I visited a small firm that equips schools and clinics for cleaning. It wants a disinfection patrol robot: a self-driving indoor machine that spreads ozone-water mist, screens people for fever by camera, and shines ultraviolet light in empty rooms at night. It expects to build 40 a year, each to order for one site and often with small changes. Two fitters with hand tools will look after them. It is a middle-priced product. Processes and suppliers are open.

What they need:

- **Endurance:** 12 kg of water on board, and 3 hours per charge at 24 V and a mean draw of 220 W.
- **Room:** at most 420 mm wide, to pass between chairs. It must turn round in a 600 mm aisle, stand no taller than 1,550 mm, and weigh no more than 55 kg empty.
- **Floors:** at least 0.4 m/s. With a full tank it climbs 1:12 access ramps and crosses 4 mm door strips. It stays put on a ramp with the power off, yet staff can still push it away by hand.
- **Stairs:** open stairs lead off level corridors. It must stop before any wheel reaches the edge.
- **Fever check:** people standing 0.5 to 2 m in front of it.
- **Mist:** carries 2 m.
- **Ultraviolet:** 100 J/m² at 1 m within 3 minutes of standing still. It is never lit with a person near or a cover off.
- **Docks:** the sites already have them. Two contacts sit one above the other, 134 and 154 mm above the floor, at up to 29.2 V, with an infrared beacon above.
- **People:** children are about by day. They want a friendly, rounded white figure with a head, easy to wipe. It speaks, has a touchscreen, shows its state across a canteen, and has an emergency stop. Staff must see the water level.
- **Care:** the floor and the machine get wet, and ozone attacks many materials. Staff must be able to drain the tank and wipe it out. Battery and fuses should lie behind one cover.

The designer's answer:

**What the floor asks of the drive**

I take 48 kg empty as the mass budget, so 60 kg with water. A 1:12 ramp pulls back with 589 N × 0.083 = 49 N, and rolling adds about 12 N. On 160 mm tyres that is 61 N × 0.08 m / 2 = 2.4 N m a wheel. Holding still takes 2.0 N m.

**Turning in 600 mm**

Two driven wheels turn the robot on the spot. With their axle 100 mm behind the middle, the front would swing at a radius of about 350 mm, which is too wide for the aisle. I therefore put the axle at the middle, with two casters ahead and two behind. A body 380 wide and 476 deep with round corners then sweeps a circle of about 530 mm.

Six wheels on a stiff base would leave the driven pair hanging at the foot of a ramp. The gap there is 140/12 × 180/320 = 6.6 mm, so each drive wheel slides on two ground posts, 10 mm down but only 2 mm up. With 10 mm up as well, a sideways push at the head of about 471 N × 98 / 1,300 = 36 N would tip the empty robot over its casters when they have swung inward. With the stop after 2 mm it tips over a tyre, at no more than 471 N × 165 / 1,300 = 60 N. Two springs, pressed 14 mm at about 2.5 N/mm, and the wheel's own weight put about 107 N on each tyre. The tyre stands 43 mm outside the posts. The wheel's weight hangs there too, so on level floor only the springs' share loads the bushes: 70 × 43/45 = 67 N at top and bottom. They are PTFE-lined for that.

**No room for gearboxes**

Only 65 mm lies between tyre and battery, too little for a 200 W gearmotor. A brushless outrunner inside each wheel gives 3.5 N m rated and 6.1 peak without gears. A spring-applied 3 N m brake fits inside its stator and closes whenever the power goes. A held button lifts both brakes from the battery, even with the robot switched off or stopped.

Each wheel runs on two 6902 bearings on a C45 axle. If half the full weight lands on one wheel, doubled for shock, the stub sees 590 N × 28 mm / 228 mm³ = 72 MPa. The hub parts are turned, because bearings, magnets and stator must run true to each other. The suspension's carriers are milled from bar.

**Stopping before the stairs**

The wheels could do 1.5 m/s, but the controller is set to 0.5. Four narrow-beam sensors look down and outward from the corners. The front spots fall 187 mm ahead of the trailing front casters and 37 mm outside the tyres. The brakes give 6 N m / 0.08 m = 75 N, or 1.25 m/s² at 60 kg. With 0.1 s to react, the robot stops in 50 + 100 = 150 mm.

The lidar looks out of a slot 85 to 110 mm above the floor, where chair legs are. Eight sonars watch higher up.

**Battery low, water above it**

Water at the bottom would steady the robot best. Between the wheel carriers there is a space 184 wide and 167 high, so 12 litres would fill 390 mm of its length. That drives the battery upward and puts water among the motors. The battery takes the low place instead: 24 V, 32 Ah, about 820 Wh against 220 W × 3 h = 660 Wh.

The base is a 3 mm steel pan and an aluminium deck, joined by six standoffs. Above it, four posts of 20 mm extrusion carry the shelves. A welded frame would be stiffer, but bolted posts take a customer's changes without a new jig. Plates and brackets are laser cut, tapped and folded, which needs no tooling at 40 a year.

**Mist that clears the head**

A spray nozzle throws drops that wet the floor. Ultrasonic discs make finer mist but need a steady, shallow bath. A pump feeds the tank's water through an ozone cell into a stainless 316 cup, where an overflow holds 30 mm. A float switch blocks the atomiser below 22 mm. The cup stands above the tank and drains back into it.

A blower lifts the mist to the shoulder. The outlet lies under the head, so its ten 9 mm jets lean back 45 degrees. At the head's height the mist is already well behind it.

The tank is rotationally moulded HDPE, without the seams of a welded box. Most other wetted parts are PVC, PVDF, FKM or silicone. A tap in its floor drains the tank through a pipe to the floor, and a 110 mm hand hole lets staff wipe it.

**Ultraviolet that software cannot light**

An 18 W lamp shines backward through a quartz pane in the hatch. Its relay needs a key switch, a presence sensor's contact and the hatch switch, all in series. A wrong command alone cannot light it.

**A round skin without moulds**

Injection moulds for panels this large would not pay at 40 a year, and laid-up fibreglass needs much handwork on each piece. I vacuum form 3 mm ABS, then rout and paint it. Every shell must leave its form, so skirt and shoulder lean inward, the upright middle is split into two halves, and undercuts become separate pieces: the rounded slot lip and the screen's pedestal are printed in PA12. So are the head, neck cover, lugs and light channels. A lit ring on the front shows the robot's state, and a clear strip on the left shows the water level.

**Carrying the head**

A 50 × 2 aluminium tube rises from the top shelf, with the camera leads inside. A sideways push at 1,300 mm tips the full robot at no more than 589 N × 165 / 1,300 = 75 N. It bends the tube's foot with 40 N m over 3,480 mm³, or 12 MPa. The cameras tilt 10 degrees each way in a clamped yoke.

**Leads, building and service**

Each wheel's lead leaves through its hollow axle and rises in a loop that takes up the suspension's travel. The computer and two of the three boards sit in a dry front bay, shielded by a PVC splash wall; the power board hangs under the deck. The stop button drops two relays in series. That cuts drive, mist and lamp while the computer stays on.

The base is built first. The frame is lowered onto its dowels and takes six bolts. Tank, mist cup and neck follow, then the shells. The hatch, on four screws, opens battery, main fuses, lamp, tap and hand hole. A rod behind it pushes off the front panel. Each side shell has four screws.

**Check against the brief**

- **Water:** missed. The tank holds 270 × 170 × 252 mm, about 11.5 litres to the brim, and the upper float calls it full near 10. The structure is sized for 12 kg. The tank must grow by about a fifth, to hold 12 litres below that float; where has to be worked out.
- **Run time, 24 V, 220 W:** met by calculation, with a fifth of the charge left, half of it below the low-battery cut-off. That holds for a new pack: the spare 820 − 82 − 660 = 78 Wh are gone once it has lost a tenth of its capacity. A larger pack or a replacement interval must be settled. At 4 A, refilling the battery takes over six hours.
- **Size:** met, at 380 mm wide, a 530 mm turning circle and 1,400 mm high.
- **Mass:** 48 kg is an estimate, to be weighed.
- **Speed:** met, at 0.5 m/s.
- **Ramp:** motor and brake torque are met. Grip needs a friction of 61/214 = 0.29 to climb and 49/214 = 0.23 to hold, so both are to be tested on a wet ramp. If the tyres slip, stiffer springs must press them harder.
- **Door strips:** each pair of casters, if evenly loaded, asks about 121 N, or 4.8 N m a wheel, which is within peak torque. From standstill that needs a friction of 0.57. At 0.4 m/s the robot brings 4.8 J against the 0.75 J needed. The drive wheels give way by 2 mm and lift the robot over the rest, which asks at most 589 N × 17.8 mm / 2 = 5.2 N m a wheel, also within peak. To be tested.
- **Pushing by hand:** met, but with the battery out or dead only through the hatch. Staff then undo its four screws and plug a reserve pack into the battery's leads. The pack, 24 V and 3 Ah, comes in the box with its charger and a key for the screws, and is kept charged. It feeds the release button for 72 Wh / 14 W = 5 hours.
- **Stairs:** met by calculation on dry, level floor, with 37 mm in hand. The 0.1 s reaction and wet floor are to be tested. Going down a ramp, 187 mm is too short, but the stairs lead off level corridors.
- **Fever reading and mist range:** to be tested. At 0.5 m a face at 1.7 m lies over 30 degrees above the camera, which tilts only 10, so the lens's field has to be worked out.
- **Ozone in the air:** not shown. The mist gives it off where children breathe, so its level must be worked out and measured. If that is too high, misting must wait for empty rooms.
- **Ultraviolet dose:** estimated at 130 s, to be tested. It reaches only surfaces in sight behind the robot. The interlock is partly met: the hatch has a switch, the other covers have none. Each must get one in the same series; where they sit and how their leads run has to be worked out. Whether the presence sensor catches everyone near is to be tested.
- **Docks:** contact heights met, docking to be tested. Strips 70 × 12 mm lie at both heights, with a beacon receiver above. The dock's 29.2 V is the full charge of the pack's eight cells.
- **Figure, screen, speech, stop and level:** met.
- **State light:** on the front only; its reach across a canteen is to be tested.
- **Wet and ozone:** missed by the SBR tyres and the NBR lip seals, buffers and hub caps, which ozone cracks. The tyres must change to polyurethane, the rest to EPDM or FKM. Shells and prints in the mist are to be tested, and whether spray reaches the boards through vents and wheel wells.
- **Draining and wiping:** met, over a floor drain.
- **One cover:** met. Battery and main fuses lie behind the hatch. Two small fuses sit on boards behind the front panel, but they are self-resetting: once the fault is mended and the power has been off, they conduct again, and nobody has to reach them.
- **Price:** not costed.

Two weak spots remain. A push at the head tips the empty robot sideways at no more than 60 N; forward and back it tips over the casters, at no more than 471 N × 140 / 1,300 = 51 N. A child's shove from all sides is to be tested, and so is the top of a ramp, where the drive wheels rise only 2 of the 6.6 mm and the robot rocks a little. If it falls, a wider stance or ballast in the base has to be worked out. There is also no bumper, so contact is avoided only by sensing. A soft contact edge round the skirt, clear of lidar, cliff beams and dock, must trip the stop relays. The 420 mm width leaves it 20 mm a side and the 600 mm aisle under 35 mm at the corners, against 150 mm to stop, so the robot must also slow down near people; to what speed has to be worked out, and the force of a touch tested.

The contact edge, the further lamp switches, the larger tank and the ozone-resistant rubber are not in the model that follows. I hold back its release for these four and for tipping, until the shove is tested.

design.py (build123d, millimetres) builds the pieces and their assembly, and ends with product, the parts list, where each made piece names the folder of its shop programs. Its other words: bodies: what moves as one, the first standing still; joins: how the copies of a body hold; joints: a tree, each at 0 in the pose drawn; stops: copies that meet at the end of a range; followers: pushed along until they touch; rolls: how it runs on the floor; springs: their two ends; cables: drawn only; order: each copy with the way it comes from, and how far; show: about six seconds of the product at work; along: threaded on before the wire is fixed; pushed: stays until it is moved on; carries: the load of its use; yearly: how many are made in a year; spec: the ratings, loads, sizes and flows of such a product; drives: what moves each axis; tools: tool points with their payload; tolerances: datums, sizes and fits that matter, by piece. Part 1 of 5:

FILE: design.py
"""Disinfection patrol robot: ozone-water mist, UV lamp and fever camera on a two-wheel base. It faces -y; its left is +x."""
import math
from functools import cache

from build123d import *


# ---- Body skin
WALL, SEAM, PAINT_T = 3, 0.3, 0.04
EDGE_BREAK = 0.3  # chamfer on the cut edges of lamp guard and vent sheets that a hand meets
PLAN = (190, -238, 238, 88, 78)  # half width, front, rear, front and rear corner radius
BOWS = (900, 1800, 1200)  # radii of the front, the sides and the rear
HALF, FRONT, REAR = PLAN[:3]
SKIRT_Z, LOW_SEAM, HIGH_SEAM, TOP_Z = 22, 110, 630, 900
SKIRT_FALL = ((17, 4), (17, 4), (17, 4))  # side, front, rear: how far the wall curls in, and how late
SHOULDER_FALL, SHOULDER_CORNERS = ((102, 3.2), (198, 2.4), (78, 4.4)), (0.25, 40)
DRAFT = 1.5
SLOT_Z, SLOT_END, SLOT_LIP = 85, -158, 7
NOTCH_X, NOTCH_W, NOTCH_H = (40, 104), 12, 3
RING = (324, 194, 790, 104, 116)  # width, bottom, top, lower and upper corner radius
PANEL = (288, 231, 771, 94, 100)
SONAR_Z, SONAR_HOLE, SONAR_ANGLES = 138, 18, (2.4, 17, 66)
SIDE_EYE, SIDE_EYE_D = (-44, 99), 16
GRILLE, GRILLE_PITCH, GRILLE_COUNT, GRILLE_HOLE = (-87, 694), (6.2, 5.3), (8, 10), 6
GRILLE_BARS = ((0, -5, 5), (8, -5, -1), (-8, 1, 5))  # diagonal, first and last column
VENT, VENT_SIZE, VENT_HOLE, VENT_PITCH, VENT_COUNT = (-80, 479), (112, 190), 2, (6, 5), (17, 36)
WINDOW, WINDOW_SIZE, CUTOUT_R, VENT_CORNER, PANE_T = (52, 483), (60, 230), 4, 3, 2
LEVEL_TICK, LEVEL_TICKS = (10, 1, 0.3), [(24, z) for z in (-92, 0, 92)]  # empty, half and full, at the window's rear edge
HATCH_HALF, HATCH_Z, REAR_SONAR_X, DOCK_EYE_Z = 100, (70, 700), 68, 192
NECK_Y, NECK_HOLE, NECK_SCREW_PCD = 45, 70, 88
MIST, FILLER, COLLAR_D, COLLAR_Z = (62, 130), (-62, 130), 76, (862, 901)
COLLAR_NECK, NOZZLE_D, NOZZLE_T, JET_D, JET_LEAN, JET_PITCH = 70, 62, 12, 9, 45, (12, 12)
FILLER_THREAD, FILLER_PITCH, FILLER_RELIEF, FILLER_BORE, FILLER_TOP, FILLER_CAP_DEPTH = 59.6, 2.309, (56, 5), 46, 923, 19  # neck G2, ISO 228
SCREEN, SCREEN_AT, SCREEN_TILT, SCREEN_VIEW = (234, 152), (0, -141, 860), 35, (207, 129)
POD = (228, -183, -36, 12, 55)  # width, front, rear, front and rear corner radius
POD_LEGS, POD_JOINT = [(x, y) for x in (-85, 85) for y in (-165, -130)], 0.8
CHANNEL_DEPTH, CHANNEL_SPLIT, CHANNEL_R = 10, 490, 1

# ---- Neck and head, about the neck's axis
PRINT_WALL = 2.5
CHIN_Z = 1234
NECK_PLAY, NECK_PAD, NECK_PAD_SEAT = 2, (76, 52, 9), 4  # a foam ring under the chin takes up the cover's length
NECK = [(64, TOP_Z), (53, 913), (49, 945), (41.5, 1180), (45, 1215), (72, CHIN_Z - NECK_PLAY)]  # radius, height
HEAD = [(-198, 86, 1368, 32), (-150, 99, 1381, 44), (-100, 108, 1390, 55), (-40, 116, 1397, 64), (20, 119, 1400, 69), (65, 118, 1398, 74),
        (105, 112, 1390, 78), (135, 99, 1372, 74), (153, 79, 1345, 60), (162, 54, 1314, 40)]  # y, half width, top, corner radius
HEAD_BOWS, CHIN_R = (5000, 1500, 700), 30
FACE_Y, FACE_R = -194, 450
HOOD_EDGE = [(-183, 1358), (-175, 1309), (-157, 1279), (-115, 1260), (-30, 1242), (110, 1231)]
VISOR, CAMERA_WINDOW = (150, 1272, 1359, 24), (84, 1289, 1353, 8)  # width, bottom, top, corner radius
THERMAL_EYE, COLOUR_EYE = (7, 1304), (25, 1328)
HOOD_SCREWS, HOOD_BOSS_Z = [(x, y) for x in (-70, 70) for y in (-80, 70)], 1290
HOOD_SCREW_HOLE = 3.8  # M3, with room for the scatter between two prints

# ---- Base
PAN, PAN_Z, PAN_TOP = (350, 440, 80), 70, 73
DECK, DECK_Z, DECK_TOP, PLATE_TOP = (344, 424, 95), 240, 245, 250
TRACK, WHEEL_D, WHEEL_W = 300, 160, 45
DRUM_D, DRUM_BORE, DRUM_MOUTH, DRUM_FLOOR, DRUM_STEP, HUB_PCD = 134, 116, -17.5, 18.5, 108, 125
BEARING_BORE, BEARING_D, BEARING_W = 15, 28, 7  # 6902, with C3 clearance
BEARING_SEAT, COLLAR_PRESS = BEARING_D - 0.024, 0.044  # N6 and u6 at their tightest: the aluminium grows away from the steel as it warms
BEARING_Z, BEARING_SHIM, ROTOR_Z, SEAL_D = (DRUM_MOUTH, 12.5), 0.5, (-12, 16), 24
END_WASHER, END_GRIP, AXLE_THREAD, DRUM_EYE = (18, 6.4, 1.6), 0.3, 12, 22  # the axle ends that much inside the outer bearing, so that the washer clamps it
STATOR_BORE, STATOR_Z, STATOR_WEB, STATOR_HUB, STATOR_FLANGE = 72, (-11, 15), 3, (26, 11), (75, 1.5)
BRAKE_D, BRAKE_PCD, BRAKE_SQUARE, BRAKE_COIL_Z, BRAKE_WIRE_R, BRAKE_WIRE_HOLE = 70, 56, (36, 36, 9), 11.5, 24, 6
ENCODER_HEAD, ENCODER_Z, WIRE_POCKET, WIRE_GAP = (68, 36, 1.6), -9.5, 64, (27, 10, -6.5)  # the phases' gap: from that radius out, width, floor
AXLE_END, AXLE_STUB, AXLE_FLATS, AXLE_COLLAR, AXLE_SHOULDER, AXLE_BORE, AXLE_SLOT = -58, 14, 12, 18, 20, 7, (-17, -STATOR_WEB / 2)
KEY, KEY_Z, KEY_FLOOR, KEYWAY_TOP = (6, 4, 10), 5.5, 6.5, 10.7  # DIN 6885-3
PRESS, DOWEL_D, DOWEL_SEAT, DOWEL_PLAY = 0.04, 6.012, 5.98, 6.3
GUIDE_X, GUIDE_Y, GUIDE_D, GUIDE_HEAD, GUIDE_PLAY, BUSH_D, BUSH_LENGTH = 107, 36, 12, 18, 0.1, 14, 20
SPIGOT_D, SPIGOT_LENGTH, GUIDE_WASHER, TOMMY_D, TOMMY_Z = 9, 2.5, (15, 5.3, 2), 4, 130
CARRIER, CARRIER_Z, TRAVEL, RISE, BUFFER = (30, 96, 66), 86, 10, 2, 3  # it drops by the travel, but rises little, so that a push tips the robot over a tyre and not over its casters
CAP, CAP_GAP, CAP_SCREWS = (30, 40, 20), 0.3, [(0, -14), (0, 14)]
CARRIER_R, CAP_R, CAP_SLOT = 5, 3, AXLE_STUB + 0.2
CAP_THREAD, HUB_THREAD, END_THREAD = 12, 9, 15
CARRIER_TOP = CARRIER_Z + CARRIER[2]
GUIDE_STEP = CARRIER_TOP + RISE + BUFFER - PAN_TOP
SPRING_WIRE, SPRING_D, SPRING_COILS, SPRING_FREE = 2.5, 26, 12, 102
STANDOFF_D, BASE_HEIGHT = 14, DECK_Z - PAN_TOP
STANDOFFS = [(s * x, y) for x, y in ((158, -112), (158, 93), (102, 197)) for s in (1, -1)]
GUIDES = [(s * GUIDE_X, s * y) for s in (1, -1) for y in (-GUIDE_Y, GUIDE_Y)]
CASTERS, CASTER_D, CASTER_TRAIL, CASTER_PITCH = [(x, y) for y in (-160, 160) for x in (118, -118)], 50, 20, 46
CASTER_BOLTS = [(x + a * CASTER_PITCH / 2, y + b * CASTER_PITCH / 2) for x, y in CASTERS for a in (-1, 1) for b in (-1, 1)]
CASTER_WELL, WHEEL_WELL, WHEEL_WELLS = 96, (52, 144, 8), [(TRACK / 2 - 1, 0), (1 - TRACK / 2, 0)]
SKIRT_SPACERS, SPACER_LENGTH = [(s * x, y) for x, y in ((36, -140), (74, 108)) for s in (1, -1)], PAN_Z - SKIRT_Z - WALL
CLIFF_SPLAY, CLIFF_DIP, CLIFF_Z, CLIFF_INSET, CLIFF_HOLE = 32, 35, 89, (54, 24), 20  # a beam leaves each corner at that height; its seat lies so far in, front and rear
CLIFF_NOSE, CLIFF_SCREWS, CLIFF_EAR, CLIFF_SEAT, CLIFF_BEAM = (20, 14, 9), [(-14, 0), (14, 0)], 3.5, (40, 20, 12), (17, 10)
HOLDER_FOOT, HOLDER_SCREWS = (16, 36, 3.5), [(0, -14), (0, -30)]
LEAD_X, LEAD_NOTCH = 74, (67, 24, 8)  # where the wheel's lead rises; the pan's notch under it: inner end, width, corner radius
LEAD_LOOP, LEAD_SADDLE, SADDLE_Z = (-60, 165), (68, -100), DECK_Z - 8  # y and z at which it turns up to the deck; its saddle there; a lead's height in a saddle
SIDE_LEAD_X, SIDE_SADDLES = 182, [(164, SIDE_EYE[0]), (146, -130)]  # the side sensor's lead rises outside the wheel, and passes it under the deck
LIDAR_Y, LIDAR_PITCH, LINER_SCREWS = -185, 43, [(-55, -190), (55, -190)]
BATTERY, BATTERY_Y, STRAP, TRAY_T, TRAY_END = (125, 300, 110), 20, (25, 1.2), 1.5, 216  # it slides out along its tray, through the hatch
BATTERY_FRONT, BATTERY_REAR = BATTERY_Y - BATTERY[1] / 2, BATTERY_Y + BATTERY[1] / 2
STRAP_SLOTS = [(0, BATTERY_FRONT - 6), (0, BATTERY_REAR + 6)]
CONTACT, CONTACT_Z, CONTACT_PITCH = (70, 12, 3), (134, 154), 50
DOCK_WINDOW = (92, 121, 167, 4)
CONTROLLER_Y, MODULE_PLUGS, PANEL_HOLE = -168, [(-110, -172), (110, -172)], 22.3
MODULE_BOLTS = [(s * x, y) for x, y in ((135, -85), (135, 60), (110, 170)) for s in (1, -1)]
DOWELS = [(s * x, y) for x, y in ((60, -95), (140, 0), (90, 140)) for s in (1, -1)]

# ---- Upper frame
POST, POST_CORE, POST_THREAD, POSTS = 20, 4.2, 14, [(110, -125), (-110, -125), (160, 110), (-160, 110)]
SHELF, SHELF_Z, SHELF_TOP = (340, -114, 192, 6, 60), 340, 345
ROOF, ROOF_Z, ROOF_TOP = (340, -180, 200, 100, 70), 750, 756
BRACKET_LEG, BRACKET_WALL, BRACKET_HOLE, SHELF_PIN = 28, 4.5, 18, 3
SHELF_PIN_Z = SHELF_Z - BRACKET_LEG - SHELF_PIN / 2
SHELF_SCREWS = [(x, y - math.copysign(POST / 2 + BRACKET_HOLE, y)) for x, y in POSTS]
LUG_X, LUG_Z, LUG_FOOT, LUG_PAD, LUG_PLUG, TONGUE_Y = 148, (295, 600), 3.5, 28, 20, (-120, 110)
BOARD_PANEL, BOARD_PANEL_Y, PANEL_EAR = (260, PLATE_TOP, 616), -135, 32
PEG_X, PEG_Z, PEG_D, PEG_HOLE, PEG_SHANK, PEG_BARB = 88, (335, 592), 8, 12, 7.6, 8.3
RELEASE, RELEASE_D, RELEASE_HOLE, RELEASE_TIP, RELEASE_GUIDE, RELEASE_TRAVEL, PUSH_ON = (80, PLATE_TOP + BRACKET_HOLE), 5, 9, -229, 180, 17, 0.09
HATCH_TAB_Z, HATCH_SCREW_X, HATCH_SWITCH, HATCH_SWITCH_AT = (165, 605), 88, (28, 40, 12), (-30, 203)
SPLASH, SPLASH_Y, SPLASH_SCREWS = (240, 346, 746, 5), -115, (380, 720)
CABLE_HOLES, CABLE_HOLE_D = [(-60, 478), (0, 478)], 30
SIDE_UNIT_X, SIDE_UNIT_PITCH, SIDE_BRACKET_SCREWS = 160, 50, [(140, -20), (140, 20)]
TUBE_D, TUBE_WALL, FOOT_D, FOOT_PCD, FOOT_BORE, FOOT_T = 50, 2, 90, 72, 40, 6
NECK_PLATE_T, NECK_PLATE_PCD, NECK_PLATE_BORE, GASKET_T, SQUEEZE = 8, 34, 20, 2, 0.3
SQUEEZED = GASKET_T - SQUEEZE
YOKE_HALF, YOKE_T, AIM_AXIS, AIM_CLAMP, AIM_RANGE = 54, 2, (-168, 1320), 24, 10
CHIN_FLOOR = CHIN_Z + 4

# ---- Boards: width, height, and the places of their sockets
BOARD_T, BOARD_INSET, BOARD_STANDOFF = 1.6, 5, 10
POWER_BOARD, POWER_BOARD_Y, POWER_DROP = (132, 150), 135, 12  # it hangs under the deck, with its fuses toward the hatch
MOTION_BOARD, MOTION_BOARD_AT = (84, 76), (-62, 402)
SWITCH_BOARD, SWITCH_BOARD_AT = (112, 90), (46, 402)
POWER_SOCKETS = {"battery": (20, -66), "wheels": (-55, -32), "module": (-16, -66), "buttons": (-42, 68), "charge": (56, -15),
                 "bus": (-58, 52), "hatch": (58, 20), "gauge": (58, 52), "brakes": (30, 66),
                 "front left": (58, 38), "front right": (-58, 38), "rear left": (46, 30), "rear right": (-58, 22)}
FULL_CHARGE = 29.2  # volts of the eight cells
MOTION_SOCKETS = {"supply": (-22, -29), "base": (0, -29), "bus": (22, -29), "empty": (-22, 29), "full": (-4, 29), "computer": (20, 29), "person": (37, 0)}
SWITCH_SOCKETS = {"supply": (48, 0), "bus": (-49, 0), "interlock": (50, 21), "cup": (-49, 21),
                  **{name: (22 * (k % 4) - 33, 38 if k < 4 else -38) for k, name in enumerate(("fan", "valve", "atomiser", "blower", "ring", "pump", "cell", "ballast"))}}
COMPUTER, COMPUTER_AT = (150, 96, 42), (0, 556)
CONVERTER, CONVERTERS_AT = (56, 44, 22), [(-50, 300), (50, 300)]
CONTROLLER, BALLAST, BALLAST_AT, CELL, EAR = (150, 74, 30), (110, 40, 26), (0, 110), (50, 36, 50), 6

# ---- Mist and lamp
TANK, TANK_Y, TANK_Z, TANK_WALL, TANK_R, TANK_DRAFT, TANK_STRAPS = (280, 180, 260), 95, 347, 4, 12, 1, (-112, 60)
DRIP_TRAY, DRIP_Y, DRIP_WALL, CHIMNEY, STRAP_WAY = (288, 278, 14), 49, 2, (46, 22, 12), (STRAP[0] + 5, 6, 2.8)
CHIMNEYS = [(x, TANK_Y - TANK[1] / 2 - 10) for x in TANK_STRAPS]
WASTE, WASTE_PIPE, WASTE_WALL, HOSE_D, HOSE_BORE = (100, -64), 25, 1.5, 16, 12
TANK_OUTLET, LEVEL_SWITCHES, TANK_OVERFLOW, GAUGE_Z = (0, 376), [(-60, 385), (-60, 575)], (WASTE[0], 36), (384, 570)
BOSS_D, BOSS_T, BOSS_HOLE, BANJO = 30, 5, 22, 28
DRAIN, DRAIN_BOSS_T, DRIP_COLLAR = (100, 88), 8, (50, 2, 15)  # in the tank's floor; the collar round it: diameter, wall, length
FUNNEL, FUNNEL_STEM, FUNNEL_WALL, FUNNEL_SOCKET = (68, 40, 46), (32, 23), 2.5, 16  # diameter, top of the cone, height; diameter, height
HAND_HOLE_AT, HAND_HOLE, HAND_THREAD, HAND_FLANGE, HAND_DEPTH = (-26, TANK_Z + TANK[2] / 2), 120, (110, 3), (132, 4), 12  # in the tank's back, between the straps
GAUGE_BAY, LID_BAY, BAY_R, DRIP_R = (180, 42), (197, 136, 100), 8, 18  # the tray reaches under the gauge: x, width; and under the hand hole: y, two widths
CUP, CUP_WALL, CUP_RIM, CUP_R, CUP_FLANGE_T = (150, 100, 80), 2, 12, 4, 4
LID_Z = ROOF_Z - CUP_WALL
CUP_TOP = LID_Z - GASKET_T + SQUEEZE - CUP_FLANGE_T
CUP_Z = CUP_TOP - CUP[2]
CUP_SCREWS = [(x, y) for x in (-81, 81) for y in (-25, 25)] + [(0, -56), (0, 56)]
ATOMISER_X, DISC_PITCH, ATOMISER_PITCH, ATOMISER_FLANGE, CUP_VALVE, CUP_OVERFLOW = -28, 34, 70, 4, (50, -22), (50, 22)
CUP_AIR, CUP_OPENING = (52, -22), (62, 62, 13)
CUP_SWITCH, CUP_SWITCH_D, CUP_SWITCH_TAIL = (27, 18), 10, 14
CUP_FEED = (-25, 60)  # across, and above the cup's floor
MIST_PIPE, FILLER_PIPE, AIR_PIPE, SMALL_PIPE, PORT, SEAL_WALL, PIPE_TOP = 40, 63, 32, 12, 16, 3, 875
MIST_WALL, FILLER_WALL, AIR_WALL, SMALL_WALL = 2, 3, 1.5, 1
PIPE_FLANGE, PIPE_FLANGE_T, PIPE_FLANGE_SCREWS = (7, 100, 20), 8, [(0, -43), (0, 43)]  # rim, length, corner radius
BLOWER_AT, BLOWER_SCREWS, BLOWER_Y, BLOWER_EAR = (70, 480), [(-38, -30), (10, -47), (-30, 38)], SPLASH_Y + 4, 6
DUCT, DUCT_D, DUCT_R, DUCT_FOOT, SPIGOT, INLET_Z = (92, BLOWER_Y + 19), 38, 38, 536, 20, (CUP_Z + 48, ROOF_TOP + 21)
PUMP_AT, PUMP_SCREWS, CELL_AT = (-55, -55), [(-15, -25), (-15, 25)], (45, -45)
LAMP_WINDOW, PANE_LAP, PANE_Y = (90, 288, 572, 4), 5, 233
REFLECTOR, REFLECTOR_FLOOR, REFLECTOR_LIP = (110, 282, 578), 50, 18.5
REFLECTOR_Y, REFLECTOR_SCREWS = 203, [(x, z) for x in (-62, 62) for z in (310, 550)]
GUARD, GUARD_T, GUARD_SLOT, GUARD_PITCH, GUARD_ROWS = (140, 270, 590, 6), 1.5, (16, 46, 2), (19, 49), 6
GUARD_GAP, GUARD_OUTER_X = 0.45, 36.5  # between its flat middle and the hatch; middle of the outer slots
LAMP_Z, LAMP_CLIP_Z = 322, 505
# Stop, power, presence sensor, lamp key, reset, brake release: x, z, and the gap under the nut, whose corners bear on the hollow wall
BUTTONS_AT = [(-50, 800, 0.3), (95, 800, 0.85), (0, 800, 0.3), (50, 800, 0.3), (-95, 800, 0.85), (0, 840, 0.55)]

# ======== Sketch and feature helpers
ADD, CUT, KEEP = Mode.ADD, Mode.SUBTRACT, Mode.INTERSECT
CLEAR = {2: 2.4, 3: 3.4, 4: 4.5, 5: 5.5, 6: 6.6}
CLINCH_HOLE = {3: 4.2, 4: 5.4, 5: 6.4, 6: 8.7}
CENTRE = [(0, 0)]


def across(axis, at=0):
    """The sketch plane square to an axis; its coordinates are the other two, in the order x, y, z."""
    return {"x": Plane.YZ.offset(at), "y": Plane.XZ.offset(-at), "z": Plane.XY.offset(at)}[axis]


def push(sketch, axis, length, mode=ADD):
    extrude(sketch, length, dir=[int(axis == k) for k in "xyz"], mode=mode)


def rod(axis, d, a, b, points=CENTRE, mode=ADD, bore=0):
    with BuildSketch(across(axis, a)) as s, Locations(*points):
        Circle(d / 2)
        if bore:
            Circle(bore / 2, mode=CUT)
    push(s.sketch, axis, b - a, mode)


def holes(axis, d, a, b, points=CENTRE):
    rod(axis, d, a, b, points, CUT)


def slab(axis, w, h, r, a, b, points=CENTRE, mode=ADD):
    with BuildSketch(across(axis, a)) as s, Locations(*points):
        RectangleRounded(w, h, r) if r else Rectangle(w, h)
    push(s.sketch, axis, b - a, mode)


def block(x0, x1, y0, y1, z0, z1, mode=ADD):
    slab("z", x1 - x0, y1 - y0, 0, z0, z1, [((x0 + x1) / 2, (y0 + y1) / 2)], mode)


def hexagon(flats, z0, z1):
    with BuildSketch(across("z", z0)) as s:
        RegularPolygon(flats / 2, 6, major_radius=False)
    push(s.sketch, "z", z1 - z0)


def oblong(axis, size, a, b, grow=0, mode=ADD):
    """A prism, even about x = 0; size is its width, its two ends and their corner radii."""
    w, low, high, *radii = size
    with BuildSketch(across(axis, a)) as s:
        with Locations((0, (low + high) / 2)):
            Rectangle(w + 2 * grow, high - low + 2 * grow)
        for end in (0, -1):
            fillet(s.vertices().group_by(Axis.Y)[end], radii[end] + grow)
    push(s.sketch, axis, b - a, mode)


def prism(axis, points, a, b, mode=ADD):
    with BuildSketch(across(axis, a)) as s:
        Polygon(*points, align=None)
    push(s.sketch, axis, b - a, mode)


def turned(points, mode=ADD):
    """A profile of (radius, z) revolved about z."""
    with BuildSketch(Plane.XZ) as s:
        Polygon(*points, align=None)
    revolve(s.sketch, Axis.Z, mode=mode)


def folded(axis, points, t, r, a, b):
    """Sheet of thickness t folded along a middle line, with the inside radius r."""
    with BuildSketch(across(axis, a)) as s:
        with BuildLine():
            FilletPolyline(*points, radius=r + t / 2)
        trace(line_width=t)
    push(s.sketch, axis, b - a)


def grid(w, h, at=(0, 0)):
    return [(at[0] + a * w / 2, at[1] + b * h / 2) for a in (-1, 1) for b in (-1, 1)]


def circle(pcd, count=4, at=(0, 0), phase=0.5):
    turns = [(k + phase) * math.tau / count for k in range(count)]
    return [(at[0] + pcd / 2 * math.cos(t), at[1] + pcd / 2 * math.sin(t)) for t in turns]


def shifted(points, at):
    return [(x + at[0], y + at[1]) for x, y in points]


def ears(size, at=(0, 0)):
    return shifted([(-size[0] / 2 - EAR, 0), (size[0] / 2 + EAR, 0)], at)


def board_holes(size, at=(0, 0)):
    """In the corners, and halfway along a long board."""
    w, h = (side - 2 * BOARD_INSET for side in size)
    return grid(w, h, at) + shifted([(-w / 2, 0), (w / 2, 0)], at) * (h > 120)


# ======== The sculpted bodies
def corners(half, low, high, r_low, r_high, bows, widest=0):
    """For the two corners on +x of a bowed outline: centre, radius, and the normals where it meets the end and the side."""
    side = Vector(half - bows[1], widest)
    for centre, bow, r, way in ((Vector(0, low + bows[0]), bows[0], r_low, -1), (Vector(0, high - bows[2]), bows[2], r_high, 1)):
        span, u = (centre - side).length, (centre - side).normalized()
        run = ((bows[1] - r) ** 2 - (bow - r) ** 2 + span ** 2) / (2 * span)
        corner = side + u * run + Vector(-u.Y, u.X) * way * math.sqrt((bows[1] - r) ** 2 - run ** 2)
        yield corner, r, (corner - centre).normalized(), (corner - side).normalized()


def bowed(half, low, high, r_low, r_high, bows, widest=0):
    """An outline of four bowed sides and four round corners, all tangent."""
    a, b = ([c + n * r for n in (end, (end + side).normalized(), side)] for c, r, end, side in corners(half, low, high, r_low, r_high, bows, widest))
    centre = Vector(half - bows[1], widest)
    right = [*a, centre + ((a[2] + b[2]) / 2 - centre).normalized() * bows[1], *b[::-1]]
    loop = [Vector(-b[0].X, b[0].Y), *[Vector(-p.X, p.Y) for p in right[-2::-1]], Vector(0, low), *right, Vector(0, high)]
    return Wire([Edge.make_three_point_arc(*(loop + loop)[k:k + 3]) for k in range(0, 16, 2)])


def column(z0, z1, inset=0):
    """The upright part of the body, inset under the skin."""
    outline = bowed(HALF - inset, FRONT + inset, REAR - inset, PLAN[3] - inset, PLAN[4] - inset, [b - inset for b in BOWS])
    return Solid.extrude(Pos(0, 0, z0) * Face(outline), (0, 0, z1 - z0))


def dome(z0, z1, falls, tighten, swell, inset=0, steps=14):
    """Sections of the body's outline curling in from z0 to a flat end at z1.
    Its corners tighten by that share of the side's fall, and the front ones swell on the way."""
    height, way, lean, sections = abs(z1 - z0), math.copysign(1, z1 - z0), math.tan(math.radians(DRAFT)), []
    last = math.sin(math.radians(88))
    for k in range(steps + 1):
        h = math.sin(math.radians(88) * k / steps)
        fall = [lean * height * h / last + a * (1 - math.sqrt(1 - h ** n)) for a, n in falls]
        slope = [math.atan(lean + a * n * h ** (n - 1) * last / (2 * height * math.sqrt(1 - h ** n))) for a, n in falls]
        sink = 0 if k == 0 else 1 if k == steps else math.sin(sum(slope) / 3)
        side, front, rear = (f + inset * (1 - math.sin(s) * sink) / math.cos(s) for f, s in zip(fall, slope))
        less = tighten * fall[0] + side - fall[0]
        outline = bowed(HALF - side, FRONT + front, REAR - rear, PLAN[3] - less + swell * math.sin(math.pi * h * h), PLAN[4] - less, [b - less for b in BOWS])
        sections.append(Pos(0, 0, z0 + way * (height * h / last - inset * sink)) * outline)
    return sections


@cache
def shoulder_body(inset=0):
    return Solid.make_loft(dome(HIGH_SEAM, TOP_Z, SHOULDER_FALL, *SHOULDER_CORNERS, inset))


def skirt_body(inset=0):
    return Solid.make_loft(dome(LOW_SEAM, SKIRT_Z, SKIRT_FALL, 1, 0, inset))


@cache
def front_body(inset, low=RING[1] - 14):
    """Column and shoulder as one surface, over the height of the light ring or from lower down."""
    upper = dome(HIGH_SEAM, TOP_Z, SHOULDER_FALL, *SHOULDER_CORNERS, inset)[:9]
    return Solid.make_loft([Pos(0, 0, -drop) * upper[0] for drop in range(HIGH_SEAM - low, 0, -30)] + upper)


def hatch_body(inset):
    return front_body(inset, HATCH_Z[0] - 40)


def head_body(inset, floor, floor_r):
    """The head lofted from front to back, inset under the hood's skin."""
    sections = []
    for k, (y, half, top, r) in enumerate(HEAD):
        a, b = HEAD[max(k - 1, 0)], HEAD[min(k + 1, len(HEAD) - 1)]
        slope = 0 if k == 0 else math.pi / 2 if k == len(HEAD) - 1 else math.atan2(a[1] - b[1] + a[2] - b[2], 2 * (b[0] - a[0]))
        less = inset * math.cos(slope)
        sections.append(across("y", y - inset * math.sin(slope)) * bowed(half - less, floor, top - less, floor_r, r - less, HEAD_BOWS, CHIN_Z))
    return Solid.make_loft(sections)


def face_body(inset):
    """The drum of which the face is a part, with the chin's round lower edge."""
    drum = Solid.make_cylinder(FACE_R - inset, 250, Plane((0, FACE_Y + FACE_R, CHIN_Z - 2 + inset / 2)).rotated((0, 0, 90)))
    return drum.fillet(CHIN_R + 4 - inset, [drum.edges().filter_by(GeomType.CIRCLE).sort_by(Axis.Z)[0]])


def facing(point, normal):
    """A place on a wall: z points out of it, y up it."""
    return Plane(point, x_dir=Vector(0, 0, 1).cross(Vector(normal)), z_dir=normal).location


def on_side(y, z, side=1, inset=0):
    normal = Vector(side * math.sqrt(1 - (y / BOWS[1]) ** 2), y / BOWS[1])
    return facing(Vector(side * (HALF - BOWS[1]), 0, z) + normal * (BOWS[1] - inset), normal)


def on_rear(x, z, inset=0):
    normal = Vector(x / BOWS[2], math.sqrt(1 - (x / BOWS[2]) ** 2))
    return facing(Vector(0, REAR - BOWS[2], z) + normal * (BOWS[2] - inset), normal)


def on_front(angle, z):
    """The place on the front or its corners that looks so many degrees to the robot's left."""
    normal = Vector(math.sin(math.radians(angle)), -math.cos(math.radians(angle)))
    centre, r, end, _ = next(corners(*PLAN, BOWS))
    if abs(normal.X) < end.X:
        centre, r = Vector(0, FRONT + BOWS[0]), BOWS[0]
    return facing(Vector(math.copysign(centre.X, angle), centre.Y, z) + normal * r, normal)


def behind_post(side, z):
    """The place on a rear corner through which a driver reaches the rear post."""
    centre, r, *_ = list(corners(*PLAN, BOWS))[1]
    sine = (POSTS[2][0] - centre.X) / (r - WALL / 2)
    normal = Vector(side * sine, math.sqrt(1 - sine ** 2))
    return facing(Vector(side * centre.X, centre.Y, z) + normal * r, normal)


def on_corner(side, end, z):
    """The place on a front (0) or rear (1) corner where a cliff sensor's beam leaves the body."""
    centre, r, *_ = list(corners(*PLAN, BOWS))[end]
    normal = Vector(side * math.sin(math.radians(CLIFF_SPLAY)), (2 * end - 1) * math.cos(math.radians(CLIFF_SPLAY)))
    return facing(Vector(side * centre.X, centre.Y, z) + normal * r, normal)


def beam_height(inset):
    return CLIFF_Z + inset * math.tan(math.radians(CLIFF_DIP))


def under_cliff(side, end):
    """The place on the floor under a cliff sensor's seat; y points out along its beam."""
    return on_corner(side, end, 0) * Pos(0, 0, -CLIFF_INSET[end]) * Rot(-90, 0, 180)


def cliff_aim(end):
    """From there to the seat itself; the sensor looks along -z."""
    return Pos(0, 0, beam_height(CLIFF_INSET[end])) * Rot(90 - CLIFF_DIP, 0, 0)


@cache
def on_shoulder(x, z):
    """The place of a button on the back of the shoulder."""
    hits = [hit for f in shoulder_body().faces() for hit in f.find_intersection_points(Axis((x, 0, z), (0, 1, 0)))]
    point, normal = max(hits, key=lambda hit: hit[0].Y)
    return facing(point, normal * math.copysign(1, normal.Y))


def wall_holes(d, places, depth=10):
    add([at * Solid.make_cylinder(d / 2, depth + 4, across("z", -depth)) for at in places], mode=CUT)


def grille_holes():
    nx, nz = GRILLE_COUNT
    cells = [(i, j) for i in range(-nx, nx + 1) for j in range(-nz, nz + 1) if (i + j) % 2 == 0 and abs(i + j) < nx + nz]
    open_cells = [(i, j) for i, j in cells if not any(j - i == bar and first <= i <= last for bar, first, last in GRILLE_BARS)]
    return shifted([(i * GRILLE_PITCH[0], j * GRILLE_PITCH[1]) for i, j in open_cells], GRILLE)


# ======== Body shells and their fittings
NECK_SCREWS = circle(NECK_SCREW_PCD, phase=0)
REAR_SONARS, DOCK_EYE = [on_rear(s * REAR_SONAR_X, SONAR_Z) for s in (1, -1)], on_rear(0, DOCK_EYE_Z)
SKIRT_HOLES = ((CLEAR[4], SKIRT_SPACERS), (WASTE_PIPE + 3, [WASTE, DRAIN]))
CLIFF_WINDOWS = [on_corner(s, 1, beam_height(WALL / 2)) for s in (1, -1)]


def make_skirt():
    with BuildPart() as p:
        add(skirt_body())
        add(skirt_body(WALL), mode=CUT)
        block(-HALF, HALF, FRONT - 1, SLOT_END, SLOT_Z - SLOT_LIP, LOW_SEAM + 1, CUT)
        block(-HATCH_HALF, HATCH_HALF, 0, REAR + 1, *HATCH_Z, CUT)
        holes("x", SIDE_EYE_D, HALF - 10, HALF + 1, [SIDE_EYE])
        holes("z", CASTER_WELL, SKIRT_Z - 1, SKIRT_Z + 10, CASTERS)
        slab("z", *WHEEL_WELL, SKIRT_Z - 1, SKIRT_Z + 20, WHEEL_WELLS, CUT)
        for d, points in SKIRT_HOLES:
            holes("z", d, SKIRT_Z - 1, SKIRT_Z + 10, points)
        wall_holes(CLIFF_HOLE, CLIFF_WINDOWS)
    return p.part


def make_slot_lip():
    """The rounded lower edge of the lidar slot."""
    # A piece of its own, as its inward curl would lock the skirt on its form
    with BuildPart() as p:
        add(column(SLOT_Z - SLOT_LIP, SLOT_Z, 1))
        fillet(p.edges().group_by(Axis.Z)[-1], SLOT_LIP - 1)
        add(column(PAN_TOP, LOW_SEAM, SLOT_LIP + 1), mode=CUT)
        split(bisect_by=across("y", SLOT_END - SEAM), keep=Keep.TOP)
    return p.part


def side_shell(side):
    with BuildPart() as p:
        add(column(LOW_SEAM + SEAM, HIGH_SEAM - SEAM))
        add(column(LOW_SEAM, HIGH_SEAM, WALL), mode=CUT)
        split(bisect_by=across("x", side * SEAM), keep=Keep.TOP if side > 0 else Keep.BOTTOM)
        oblong("y", RING, FRONT - 1, 0, SEAM, CUT)
        block(-HATCH_HALF, HATCH_HALF, 0, REAR + 1, LOW_SEAM, HIGH_SEAM, CUT)
        slab("y", NOTCH_W, 4 * NOTCH_H, NOTCH_H, FRONT - 1, 0, [(side * x, LOW_SEAM - NOTCH_H) for x in NOTCH_X], CUT)
        slab("x", *VENT_SIZE, CUTOUT_R, -HALF - 1, HALF + 1, [VENT], CUT)
        if side > 0:
            slab("x", *WINDOW_SIZE, CUTOUT_R, 0, HALF + 1, [WINDOW], CUT)
        wall_holes(SONAR_HOLE, [on_front(side * angle, SONAR_Z) for angle in SONAR_ANGLES])
        wall_holes(LUG_PLUG, [behind_post(side, z) for z in LUG_Z])
    return p.part


def make_left_shell():
    return side_shell(1)


def make_right_shell():
    return side_shell(-1)


def make_shoulder():
    with BuildPart() as p:
        add(shoulder_body())
        add(shoulder_body(WALL), mode=CUT)
        oblong("y", RING, FRONT - 1, 0, SEAM, CUT)
        oblong("z", POD, ROOF_TOP, TOP_Z + 1, POD_JOINT, CUT)
        holes("z", NECK_HOLE, ROOF_TOP, TOP_Z + 1, [(0, NECK_Y)])
        holes("z", COLLAR_D, ROOF_TOP, TOP_Z + 1, [MIST, FILLER])
        holes("z", CLEAR[4], ROOF_TOP, TOP_Z + 1, shifted(NECK_SCREWS, (0, NECK_Y)))
        block(-HATCH_HALF, HATCH_HALF, 0, REAR + 1, *HATCH_Z, CUT)
        wall_holes(PANEL_HOLE, [on_shoulder(x, z) for x, z, _ in BUTTONS_AT])
        holes("x", GRILLE_HOLE, -HALF - 1, HALF + 1, grille_holes())
    return p.part


def front_layer(top, bottom, outer, inner=None):
    """The front between two depths under the skin and between two outlines, each an oblong and its growth."""
    with BuildPart() as p:
        oblong("y", outer[0], FRONT - 1, -100, outer[1])
        if inner:
            oblong("y", inner[0], FRONT - 1, -100, inner[1], CUT)
        add(front_body(top), mode=KEEP)
        add(front_body(bottom), mode=CUT)
    return p.part


def make_front_panel():
    return front_layer(0, WALL, (PANEL, 0))


def make_ring_diffuser():
    return front_layer(0, WALL, (RING, 0), (PANEL, 0.1))


@cache
def light_channel():
    """A trough behind the diffuser, bonded to it and to the panel's edge"""
    with BuildPart() as p:
        add(front_layer(WALL + 0.1, WALL + CHANNEL_DEPTH, (RING, -0.5), (PANEL, -6)))
        floor = p.faces().filter_by(GeomType.BSPLINE).filter_by(lambda f: f.normal_at().Y > 0).edges()
        fillet([e for e in floor if floor.count(e) == 1], CHANNEL_R)  # the floor's rim, which meets the walls at a slant round the body's corners
        add(front_layer(0, WALL + CHANNEL_DEPTH - 2, (RING, -3.5), (PANEL, 1)), mode=CUT)
    return p.part


def make_upper_light_channel():
    with BuildPart() as p:
        add(light_channel())
        split(bisect_by=across("z", CHANNEL_SPLIT + 4), keep=Keep.TOP)
    return p.part


def make_lower_light_channel():
    with BuildPart() as p:
        add(light_channel())
        split(bisect_by=across("z", CHANNEL_SPLIT - 4), keep=Keep.BOTTOM)
    return p.part


def make_led_strip():
    return front_layer(WALL + CHANNEL_DEPTH - 4, WALL + CHANNEL_DEPTH - 2.1, (RING, -5), (RING, -15))


def make_rear_hatch():
    with BuildPart() as p:
        block(SEAM - HATCH_HALF, HATCH_HALF - SEAM, 0, REAR + 1, HATCH_Z[0] + SEAM, HATCH_Z[1] - SEAM)
        add(hatch_body(0), mode=KEEP)
        add(hatch_body(WALL), mode=CUT)
        wall_holes(SONAR_HOLE, REAR_SONARS)
        wall_holes(SIDE_EYE_D, [DOCK_EYE])
        oblong("y", LAMP_WINDOW, 0, REAR + 1, mode=CUT)
        oblong("y", DOCK_WINDOW, 0, REAR + 1, mode=CUT)
        wall_holes(CLEAR[4], [on_rear(s * HATCH_SCREW_X, z) for s in (1, -1) for z in HATCH_TAB_Z])
        wall_holes(CLEAR[3], [on_rear(x, z) for x, z in REFLECTOR_SCREWS])
    return p.part


GUARD_Y = REAR + GUARD_GAP


def make_lamp_guard():
    """A grille that keeps knocks from the lamp's pane, creased to the hatch's bow. Its slots face the lamp's two tubes and the reflector's sides"""
    w, z0, z1, r = GUARD
    lean, middle = math.asin(REFLECTOR_SCREWS[-1][0] / BOWS[2]), GUARD_Y + GUARD_T / 2
    crease = Vector((BOWS[2] + middle - REAR) * math.tan(lean / 2) - (GUARD_GAP - PAINT_T) / math.sin(lean), middle, (z0 + z1) / 2)
    wing = Plane(crease, (math.cos(lean), -math.sin(lean)), (math.sin(lean), math.cos(lean)))
    right = [tuple(crease + wing.x_dir * run)[:2] for run in (0, w / 2 - crease.X)]
    with BuildPart() as p:
        folded("z", [(-x, y) for x, y in right[::-1]] + right, GUARD_T, GUARD_T, z0, z1)
        fillet([e for e in p.edges() if e.length < 2 * GUARD_T and abs(e.center().X) > w / 2 - 1], r)
        slab("y", *GUARD_SLOT, REAR - 5, REAR + 5, [(at.position.X, at.position.Y + crease.Z) for at in GridLocations(*GUARD_PITCH, 2, GUARD_ROWS)], CUT)
        with BuildSketch(wing), Locations((GUARD_OUTER_X - crease.X, 0)), GridLocations(*GUARD_PITCH, 1, GUARD_ROWS):
            RectangleRounded(*GUARD_SLOT)
        mirror(extrude(amount=GUARD_T, both=True, mode=CUT), Plane.YZ, CUT)
        wall_holes(CLEAR[3], [on_rear(x, z) for x, z in REFLECTOR_SCREWS])
    return p.part


def vent_holes():
    (nx, ny), (px, py) = VENT_COUNT, VENT_PITCH
    return [((i - (nx - 1) / 2 + j % 2 / 2 - 0.25) * px, (j - (ny - 1) / 2) * py) for j in range(ny) for i in range(nx)]


def make_vent_sheet():
    with BuildPart() as p:
        with BuildSketch(mode=Mode.PRIVATE) as blank:
            Rectangle(VENT_SIZE[0] - 1, VENT_SIZE[1] - 1)
            chamfer(blank.vertices(), VENT_CORNER)
        pierced = Face(blank.face().outer_wire(), [Wire.make_circle(VENT_HOLE / 2, Plane(at)) for at in vent_holes()])
        push(pierced, "z", 1)
    return p.part


def make_vent_frame():
    w, h = VENT_SIZE
    with BuildPart() as p:
        slab("z", w + 12, h + 12, 8, -2, 0)
        slab("z", w - 1, h - 1, CUTOUT_R, 0, 2.3)
        slab("z", w - 7, h - 9, 2, -2, 3, mode=CUT)
    return p.part


def make_level_window():
    with BuildPart() as p:
        slab("z", WINDOW_SIZE[0] + 14, WINDOW_SIZE[1] + 12, 6, -PANE_T, 0)
        slab("z", *LEVEL_TICK[:2], 0, -LEVEL_TICK[2], 0, LEVEL_TICKS, CUT)
    return p.part


SCREEN_PLACE = Pos(SCREEN_AT) * Rot(SCREEN_TILT, 0, 0)
MICROPHONE = Pos(0, -68, 899)


def make_screen_pod():
    """The pedestal that carries the screen. It stands on the top shelf, and is bonded into the dome with sealant all round."""
    # A piece of its own, as its overhang would lock the shoulder on its form
    top = SCREEN_PLACE * Pos(0, 0, -PANE_T)
    front, back = ((top * Pos(0, s * SCREEN[1] / 2)).position for s in (-1, 1))
    with BuildPart() as p:
        oblong("z", POD, ROOF_TOP, TOP_Z + 5)
        prism("x", [(front.Y, front.Z), (front.Y, 784), (-165, 784), (POD[2], 845), (POD[2], TOP_Z - 1), (back.Y + 3, TOP_Z - 1), (back.Y, back.Z)], -HALF, HALF, KEEP)
        oblong("z", POD, ROOF_TOP, TOP_Z - 1 - PRINT_WALL, -PRINT_WALL, CUT)
        with BuildSketch(Plane(top)):
            RectangleRounded(*SCREEN, 3)
        extrude(amount=-4)
        with BuildSketch(Plane(top)):
            Rectangle(SCREEN_VIEW[0] + 12, SCREEN_VIEW[1] + 10)
        extrude(amount=-2.5, mode=CUT)
        with BuildSketch(Plane(top)), Locations((0, 6)):
            Rectangle(SCREEN_VIEW[0] - 4, SCREEN_VIEW[1] - 12)
        extrude(amount=-14, mode=CUT)
        for x, y in POD_LEGS:
            high = front.Z + (y - front.Y) * math.tan(math.radians(SCREEN_TILT)) - 26
            rod("z", 16, ROOF_TOP, high, [(x, y)])
            block(*sorted((x, math.copysign(POD[0] / 2 - 1, x))), y - 1.5, y + 1.5, high - 30, high)
        holes("z", 6, TOP_Z - 10, TOP_Z, [(0, MICROPHONE.position.Y)])
    return p.part


def make_pod_seal():
    """The bead of sealant between pod and dome."""
    with BuildPart() as p:
        oblong("z", POD, ROOF_TOP, TOP_Z + 1, POD_JOINT)
        oblong("z", POD, ROOF_TOP, TOP_Z + 1, mode=CUT)
        add(shoulder_body(), mode=KEEP)
        add(shoulder_body(WALL), mode=CUT)
    return p.part


def make_screen_bezel():
    with BuildPart() as p:
        slab("z", *SCREEN, 3, -PANE_T, 0)
        slab("z", *SCREEN_VIEW, 1, -PANE_T, 0, mode=CUT)
    return p.part


def make_touchscreen():
    w, h = SCREEN_VIEW
    with BuildPart() as p:
        slab("z", w - 1, h - 1, 1, -2, -0.3)
        slab("z", w + 10, h + 8, 1, -4.3, -2)
        slab("z", w - 10, h - 22, 3, -13, -4.3, [(0, 6)])
    return p.part


def make_microphone():
    with BuildPart() as p:
        slab("z", 20, 10, 2, 0, 10)
        chamfer(p.edges().group_by(Axis.Z)[-1], 1)
        rod("z", 5.9, -6, 0)
        holes("y", 1.5, -5, -3, [(-5, 7), (0, 7), (5, 7)])
    return p.part


def collar_foot(pipe):
    """From the floor of a collar's pipe socket, round its foot, to the top of the seat for its seal."""
    r, neck, (z0, z1), socket = COLLAR_D / 2, COLLAR_NECK / 2, COLLAR_Z, pipe / 2 + 0.1
    return [(socket, PIPE_TOP), (socket, z0 + 1), (socket + 1, z0), (r, z0), (r, PIPE_TOP), (neck, PIPE_TOP), (neck, z1 - 1), (neck - 1, z1)]


OUTLET_INSIDE = [(NOZZLE_D / 2 + 0.5, COLLAR_Z[1]), (NOZZLE_D / 2, COLLAR_Z[1] - 0.5), (NOZZLE_D / 2, COLLAR_Z[1] - NOZZLE_T), (NOZZLE_D / 2 - 2, COLLAR_Z[1] - NOZZLE_T),
                 (NOZZLE_D / 2 - 2, PIPE_TOP + 8), (MIST_PIPE / 2 - MIST_WALL, PIPE_TOP + 2), (MIST_PIPE / 2 - MIST_WALL, PIPE_TOP)]
JETS = [((k - (count - 1) / 2) * JET_PITCH[0], row * JET_PITCH[1], NOZZLE_T / 2) for row, count in ((-1, 3), (0, 4), (1, 3)) for k in range(count)]
FILLER_NECK = [(FILLER_RELIEF[0] / 2, COLLAR_Z[1]), (FILLER_RELIEF[0] / 2, COLLAR_Z[1] + FILLER_RELIEF[1]), (FILLER_THREAD / 2, COLLAR_Z[1] + FILLER_RELIEF[1]),
               (FILLER_THREAD / 2, FILLER_TOP - 1.5), (FILLER_THREAD / 2 - 1.5, FILLER_TOP)]


def make_mist_outlet():
    with BuildPart() as p:
        turned(collar_foot(MIST_PIPE) + OUTLET_INSIDE)
    return p.part


def make_mist_nozzle():
    """Its jets lean back, and throw the mist past the head"""
    with BuildPart() as p:
        rod("z", NOZZLE_D - 0.1, 0, NOZZLE_T)
        with Locations(*JETS):
            Cylinder(JET_D / 2, 3 * NOZZLE_T, rotation=(-JET_LEAN, 0, 0), mode=CUT)
    return p.part


def make_filler_collar():
    with BuildPart() as p:
        turned(collar_foot(FILLER_PIPE) + FILLER_NECK + [(FILLER_BORE / 2, FILLER_TOP), (FILLER_BORE / 2, PIPE_TOP)])
    return p.part


def make_filler_cap():
    with BuildPart() as p:
        rod("z", COLLAR_NECK, -FILLER_CAP_DEPTH, 2.5)
        fillet(p.edges().sort_by(Axis.Z)[-1], 1.5)
        holes("z", 6, -FILLER_CAP_DEPTH, 2.5, circle(COLLAR_NECK + 2, 24))  # grip
        holes("z", FILLER_THREAD, -FILLER_CAP_DEPTH, 0)
        holes("z", 2, 0, 2.5)  # breather
    return p.part

# ======== Neck and head
def make_neck_cover():
    bore, foot, top = TUBE_D / 2 + 0.3, NECK[0], NECK[-1]
    recess, seat = NECK_PAD[0] / 2 + 1, top[1] - NECK_PAD_SEAT
    with BuildPart() as p:
        with BuildSketch(Plane.XZ):
            with BuildLine():
                taper = Line(*NECK[2:4]) % 0
                Spline((foot[0], foot[1] + 1), *NECK[1:3], tangents=[(-1, 0.4), taper])
                Spline(*NECK[3:5], (top[0], top[1] - 1), tangents=[taper, (1, 0.1)])
                inside = [(foot[0] - 6, foot[1]), *[(r - PRINT_WALL - 0.5, z) for r, z in NECK[1:-2]], (NECK[-3][0] - PRINT_WALL - 0.5, seat - 3)]
                Polyline((foot[0], foot[1] + 1), foot, *inside, (bore, seat - 3), (bore, seat), (recess, seat), (recess, top[1]), top, (top[0], top[1] - 1))
            make_face()
        revolve(axis=Axis.Z)
        rod("z", 2 * NECK[2][0] - 3, NECK[2][1], NECK[2][1] + 3, bore=2 * bore)  # centres it on the tube
    return p.part


def hood_edge(lift=0):
    """All that lies before and below the hood's edge, seen from the side."""
    line = [(y + lift, z + lift) for y, z in HOOD_EDGE]
    with BuildSketch(across("x", -HALF)) as s:
        with BuildLine():
            Spline(*line, tangents=[(0, -1), (1, 0)])
            Polyline(line[-1], (REAR, line[-1][1]), (REAR, CHIN_Z - 100), (FRONT, CHIN_Z - 100), (FRONT, CHIN_Z + 200), (line[0][0], CHIN_Z + 200), line[0])
        make_face()
    return s.sketch


def make_head_hood():
    with BuildPart() as room:
        add(head_body(PRINT_WALL, CHIN_Z - 40, 10))
        holes("z", 10, HOOD_BOSS_Z, CHIN_Z + 200, HOOD_SCREWS)
    with BuildPart() as p:
        add(head_body(0, CHIN_Z - 50, 10))
        push(hood_edge(), "x", 2 * HALF, CUT)
        add(room.part, mode=CUT)
        holes("z", 4, HOOD_BOSS_Z, HOOD_BOSS_Z + 8, HOOD_SCREWS)
    return p.part


def make_head_underside():
    """The black face and chin, which lap inside the hood."""
    inset = PRINT_WALL + SEAM
    with BuildPart() as room:
        add(head_body(inset + PRINT_WALL, CHIN_Z + PRINT_WALL + 0.5, CHIN_R - PRINT_WALL))
        add(face_body(5), mode=KEEP)
        holes("z", 13, CHIN_Z, HOOD_BOSS_Z, HOOD_SCREWS)
        block(-HALF, HALF, FRONT, REAR, CHIN_Z, CHIN_FLOOR, CUT)
    with BuildPart() as rebate:
        oblong("y", VISOR, FACE_Y - 1, FACE_Y + 20, SEAM)
        rod("z", 2 * (FACE_R - 2.1), CHIN_Z, CHIN_Z + 200, [(0, FACE_Y + FACE_R)], CUT)
    with BuildPart() as p:
        add(head_body(inset, CHIN_Z + 0.5, CHIN_R))
        add(face_body(0), mode=KEEP)
        fillet([e for e in p.faces().filter_by(GeomType.CYLINDER).edges() + p.faces().filter_by(GeomType.TORUS).edges() if e.geom_type != GeomType.CIRCLE], 5)
        add(room.part, mode=CUT)
        push(hood_edge(lift=42), "x", 2 * HALF, KEEP)
        rod("z", 13, CHIN_Z + 5, HOOD_BOSS_Z, HOOD_SCREWS)
        rod("z", 2 * NECK[-1][0], CHIN_Z, CHIN_Z + 2)
        add(rebate.part, mode=CUT)
        oblong("y", CAMERA_WINDOW, FACE_Y - 1, FACE_Y + 12, 1, CUT)
        holes("z", 9, CHIN_Z, HOOD_BOSS_Z - 3, HOOD_SCREWS)
        holes("z", HOOD_SCREW_HOLE, CHIN_Z, HOOD_BOSS_Z, HOOD_SCREWS)
        holes("z", NECK_PLATE_BORE, CHIN_Z, CHIN_FLOOR)
        holes("z", CLEAR[4], CHIN_Z, CHIN_FLOOR, circle(NECK_PLATE_PCD))
    return p.part


def make_visor():
    with BuildPart() as p:
        oblong("y", VISOR, FACE_Y - 1, FACE_Y + 20)
        oblong("y", CAMERA_WINDOW, FACE_Y - 1, FACE_Y + 20, mode=CUT)
        rod("z", 2 * FACE_R, CHIN_Z, CHIN_Z + 200, [(0, FACE_Y + FACE_R)], KEEP, bore=2 * (FACE_R - 2))
    return p.part


def make_camera_yoke():
    (y, z), x, floor = AIM_AXIS, YOKE_HALF + YOKE_T / 2, CHIN_FLOOR + YOKE_T / 2
    with BuildPart() as p:
        folded("y", [(-x, z + 10), (-x, floor), (x, floor), (x, z + 10)], YOKE_T, YOKE_T, y - 9, 26)
        prism("x", [(y - 9, z + 14), (y - 9, z - 14), (y + 34, CHIN_FLOOR + 16), (y + 34, CHIN_FLOOR), (26, CHIN_FLOOR), (26, CHIN_FLOOR + 18),
                    (y + 75, CHIN_FLOOR + 18), (y + 36, z + 14)], -x - 2, x + 2, KEEP)
        holes("z", NECK_PLATE_BORE, CHIN_Z, floor + 2)
        holes("z", CLEAR[4], CHIN_Z, floor + 2, circle(NECK_PLATE_PCD))
        holes("x", 4.3, -x - 2, x + 2, [AIM_AXIS])
        with BuildSketch(across("x")):
            SlotArc(Edge.make_circle(AIM_CLAMP, Plane(AIM_AXIS), -AIM_RANGE, AIM_RANGE), 4.3)
        extrude(amount=x + 2, mode=CUT)
    return p.part


CAMERA_SHELF, CAMERA_Y = (THERMAL_EYE[1] + 10.5, COLOUR_EYE[1] - 10), FACE_Y + 10
THERMAL_SCREWS = [(THERMAL_EYE[0] - 5, CAMERA_Y + y) for y in (8, 22)]
COLOUR_SCREWS = [(COLOUR_EYE[0] + 1, CAMERA_Y + y) for y in (8, 22)]


def make_camera_cradle():
    (y, z), front = AIM_AXIS, FACE_Y + 7
    with BuildPart() as p:
        oblong("y", CAMERA_WINDOW, front, front + 2.5, -2)
        right = [(34, front + 2), (YOKE_HALF, y - 8), (YOKE_HALF, y + AIM_CLAMP + 7)]
        prism("z", right + [(-a, b) for a, b in right[::-1]], z - 9, z + 9)
        for z0, z1 in ((z - 9, CAMERA_SHELF[0]), (CAMERA_SHELF[1], z + 9)):
            block(8 - YOKE_HALF, YOKE_HALF - 8, front + 2.5, 0, z0, z1, CUT)
        holes("y", 15, front, front + 2.5, [THERMAL_EYE, COLOUR_EYE])
        holes("x", 5, -YOKE_HALF, 6.5 - YOKE_HALF, [AIM_AXIS])
        holes("x", 5, YOKE_HALF - 6.5, YOKE_HALF, [AIM_AXIS, (y + AIM_CLAMP, z)])
        holes("z", CLEAR[2], *CAMERA_SHELF, THERMAL_SCREWS + COLOUR_SCREWS)
    return p.part


def camera(eye, size, screws, face):
    with BuildPart() as p:
        slab("y", size, size, 1.5, CAMERA_Y, CAMERA_Y + 30, [eye])
        rod("y", 14, CAMERA_Y - 7, CAMERA_Y, [eye])
        holes("y", 9, CAMERA_Y - 7, CAMERA_Y - 6, [eye])
        holes("z", 2, face - 4, face + 4, screws)
    return p.part


def make_thermal_camera():
    return camera(THERMAL_EYE, 21, THERMAL_SCREWS, CAMERA_SHELF[0])


def make_colour_camera():
    return camera(COLOUR_EYE, 20, COLOUR_SCREWS, CAMERA_SHELF[1])


def flange(d, bore, t, hole=0, pcd=0):
    with BuildPart() as p:
        rod("z", d, 0, t, bore=bore)
        if hole:
            holes("z", hole, 0, t, circle(pcd))
    return p.part


NECK_COLLAR_Z, JIG_PIN = TOP_Z - WALL - SQUEEZED - FOOT_T, 4
JIG_PIN_Z = NECK_COLLAR_Z - JIG_PIN / 2 - ROOF_TOP - FOOT_T


def make_neck_tube():
    with BuildPart() as p:
        rod("z", TUBE_D, 0, CHIN_Z - NECK_PLATE_T - ROOF_TOP - FOOT_T, bore=TUBE_D - 2 * TUBE_WALL)
        holes("y", JIG_PIN, -TUBE_D, TUBE_D, [(0, JIG_PIN_Z)])  # the collar lies on a pin through these while it is welded
    return p.part
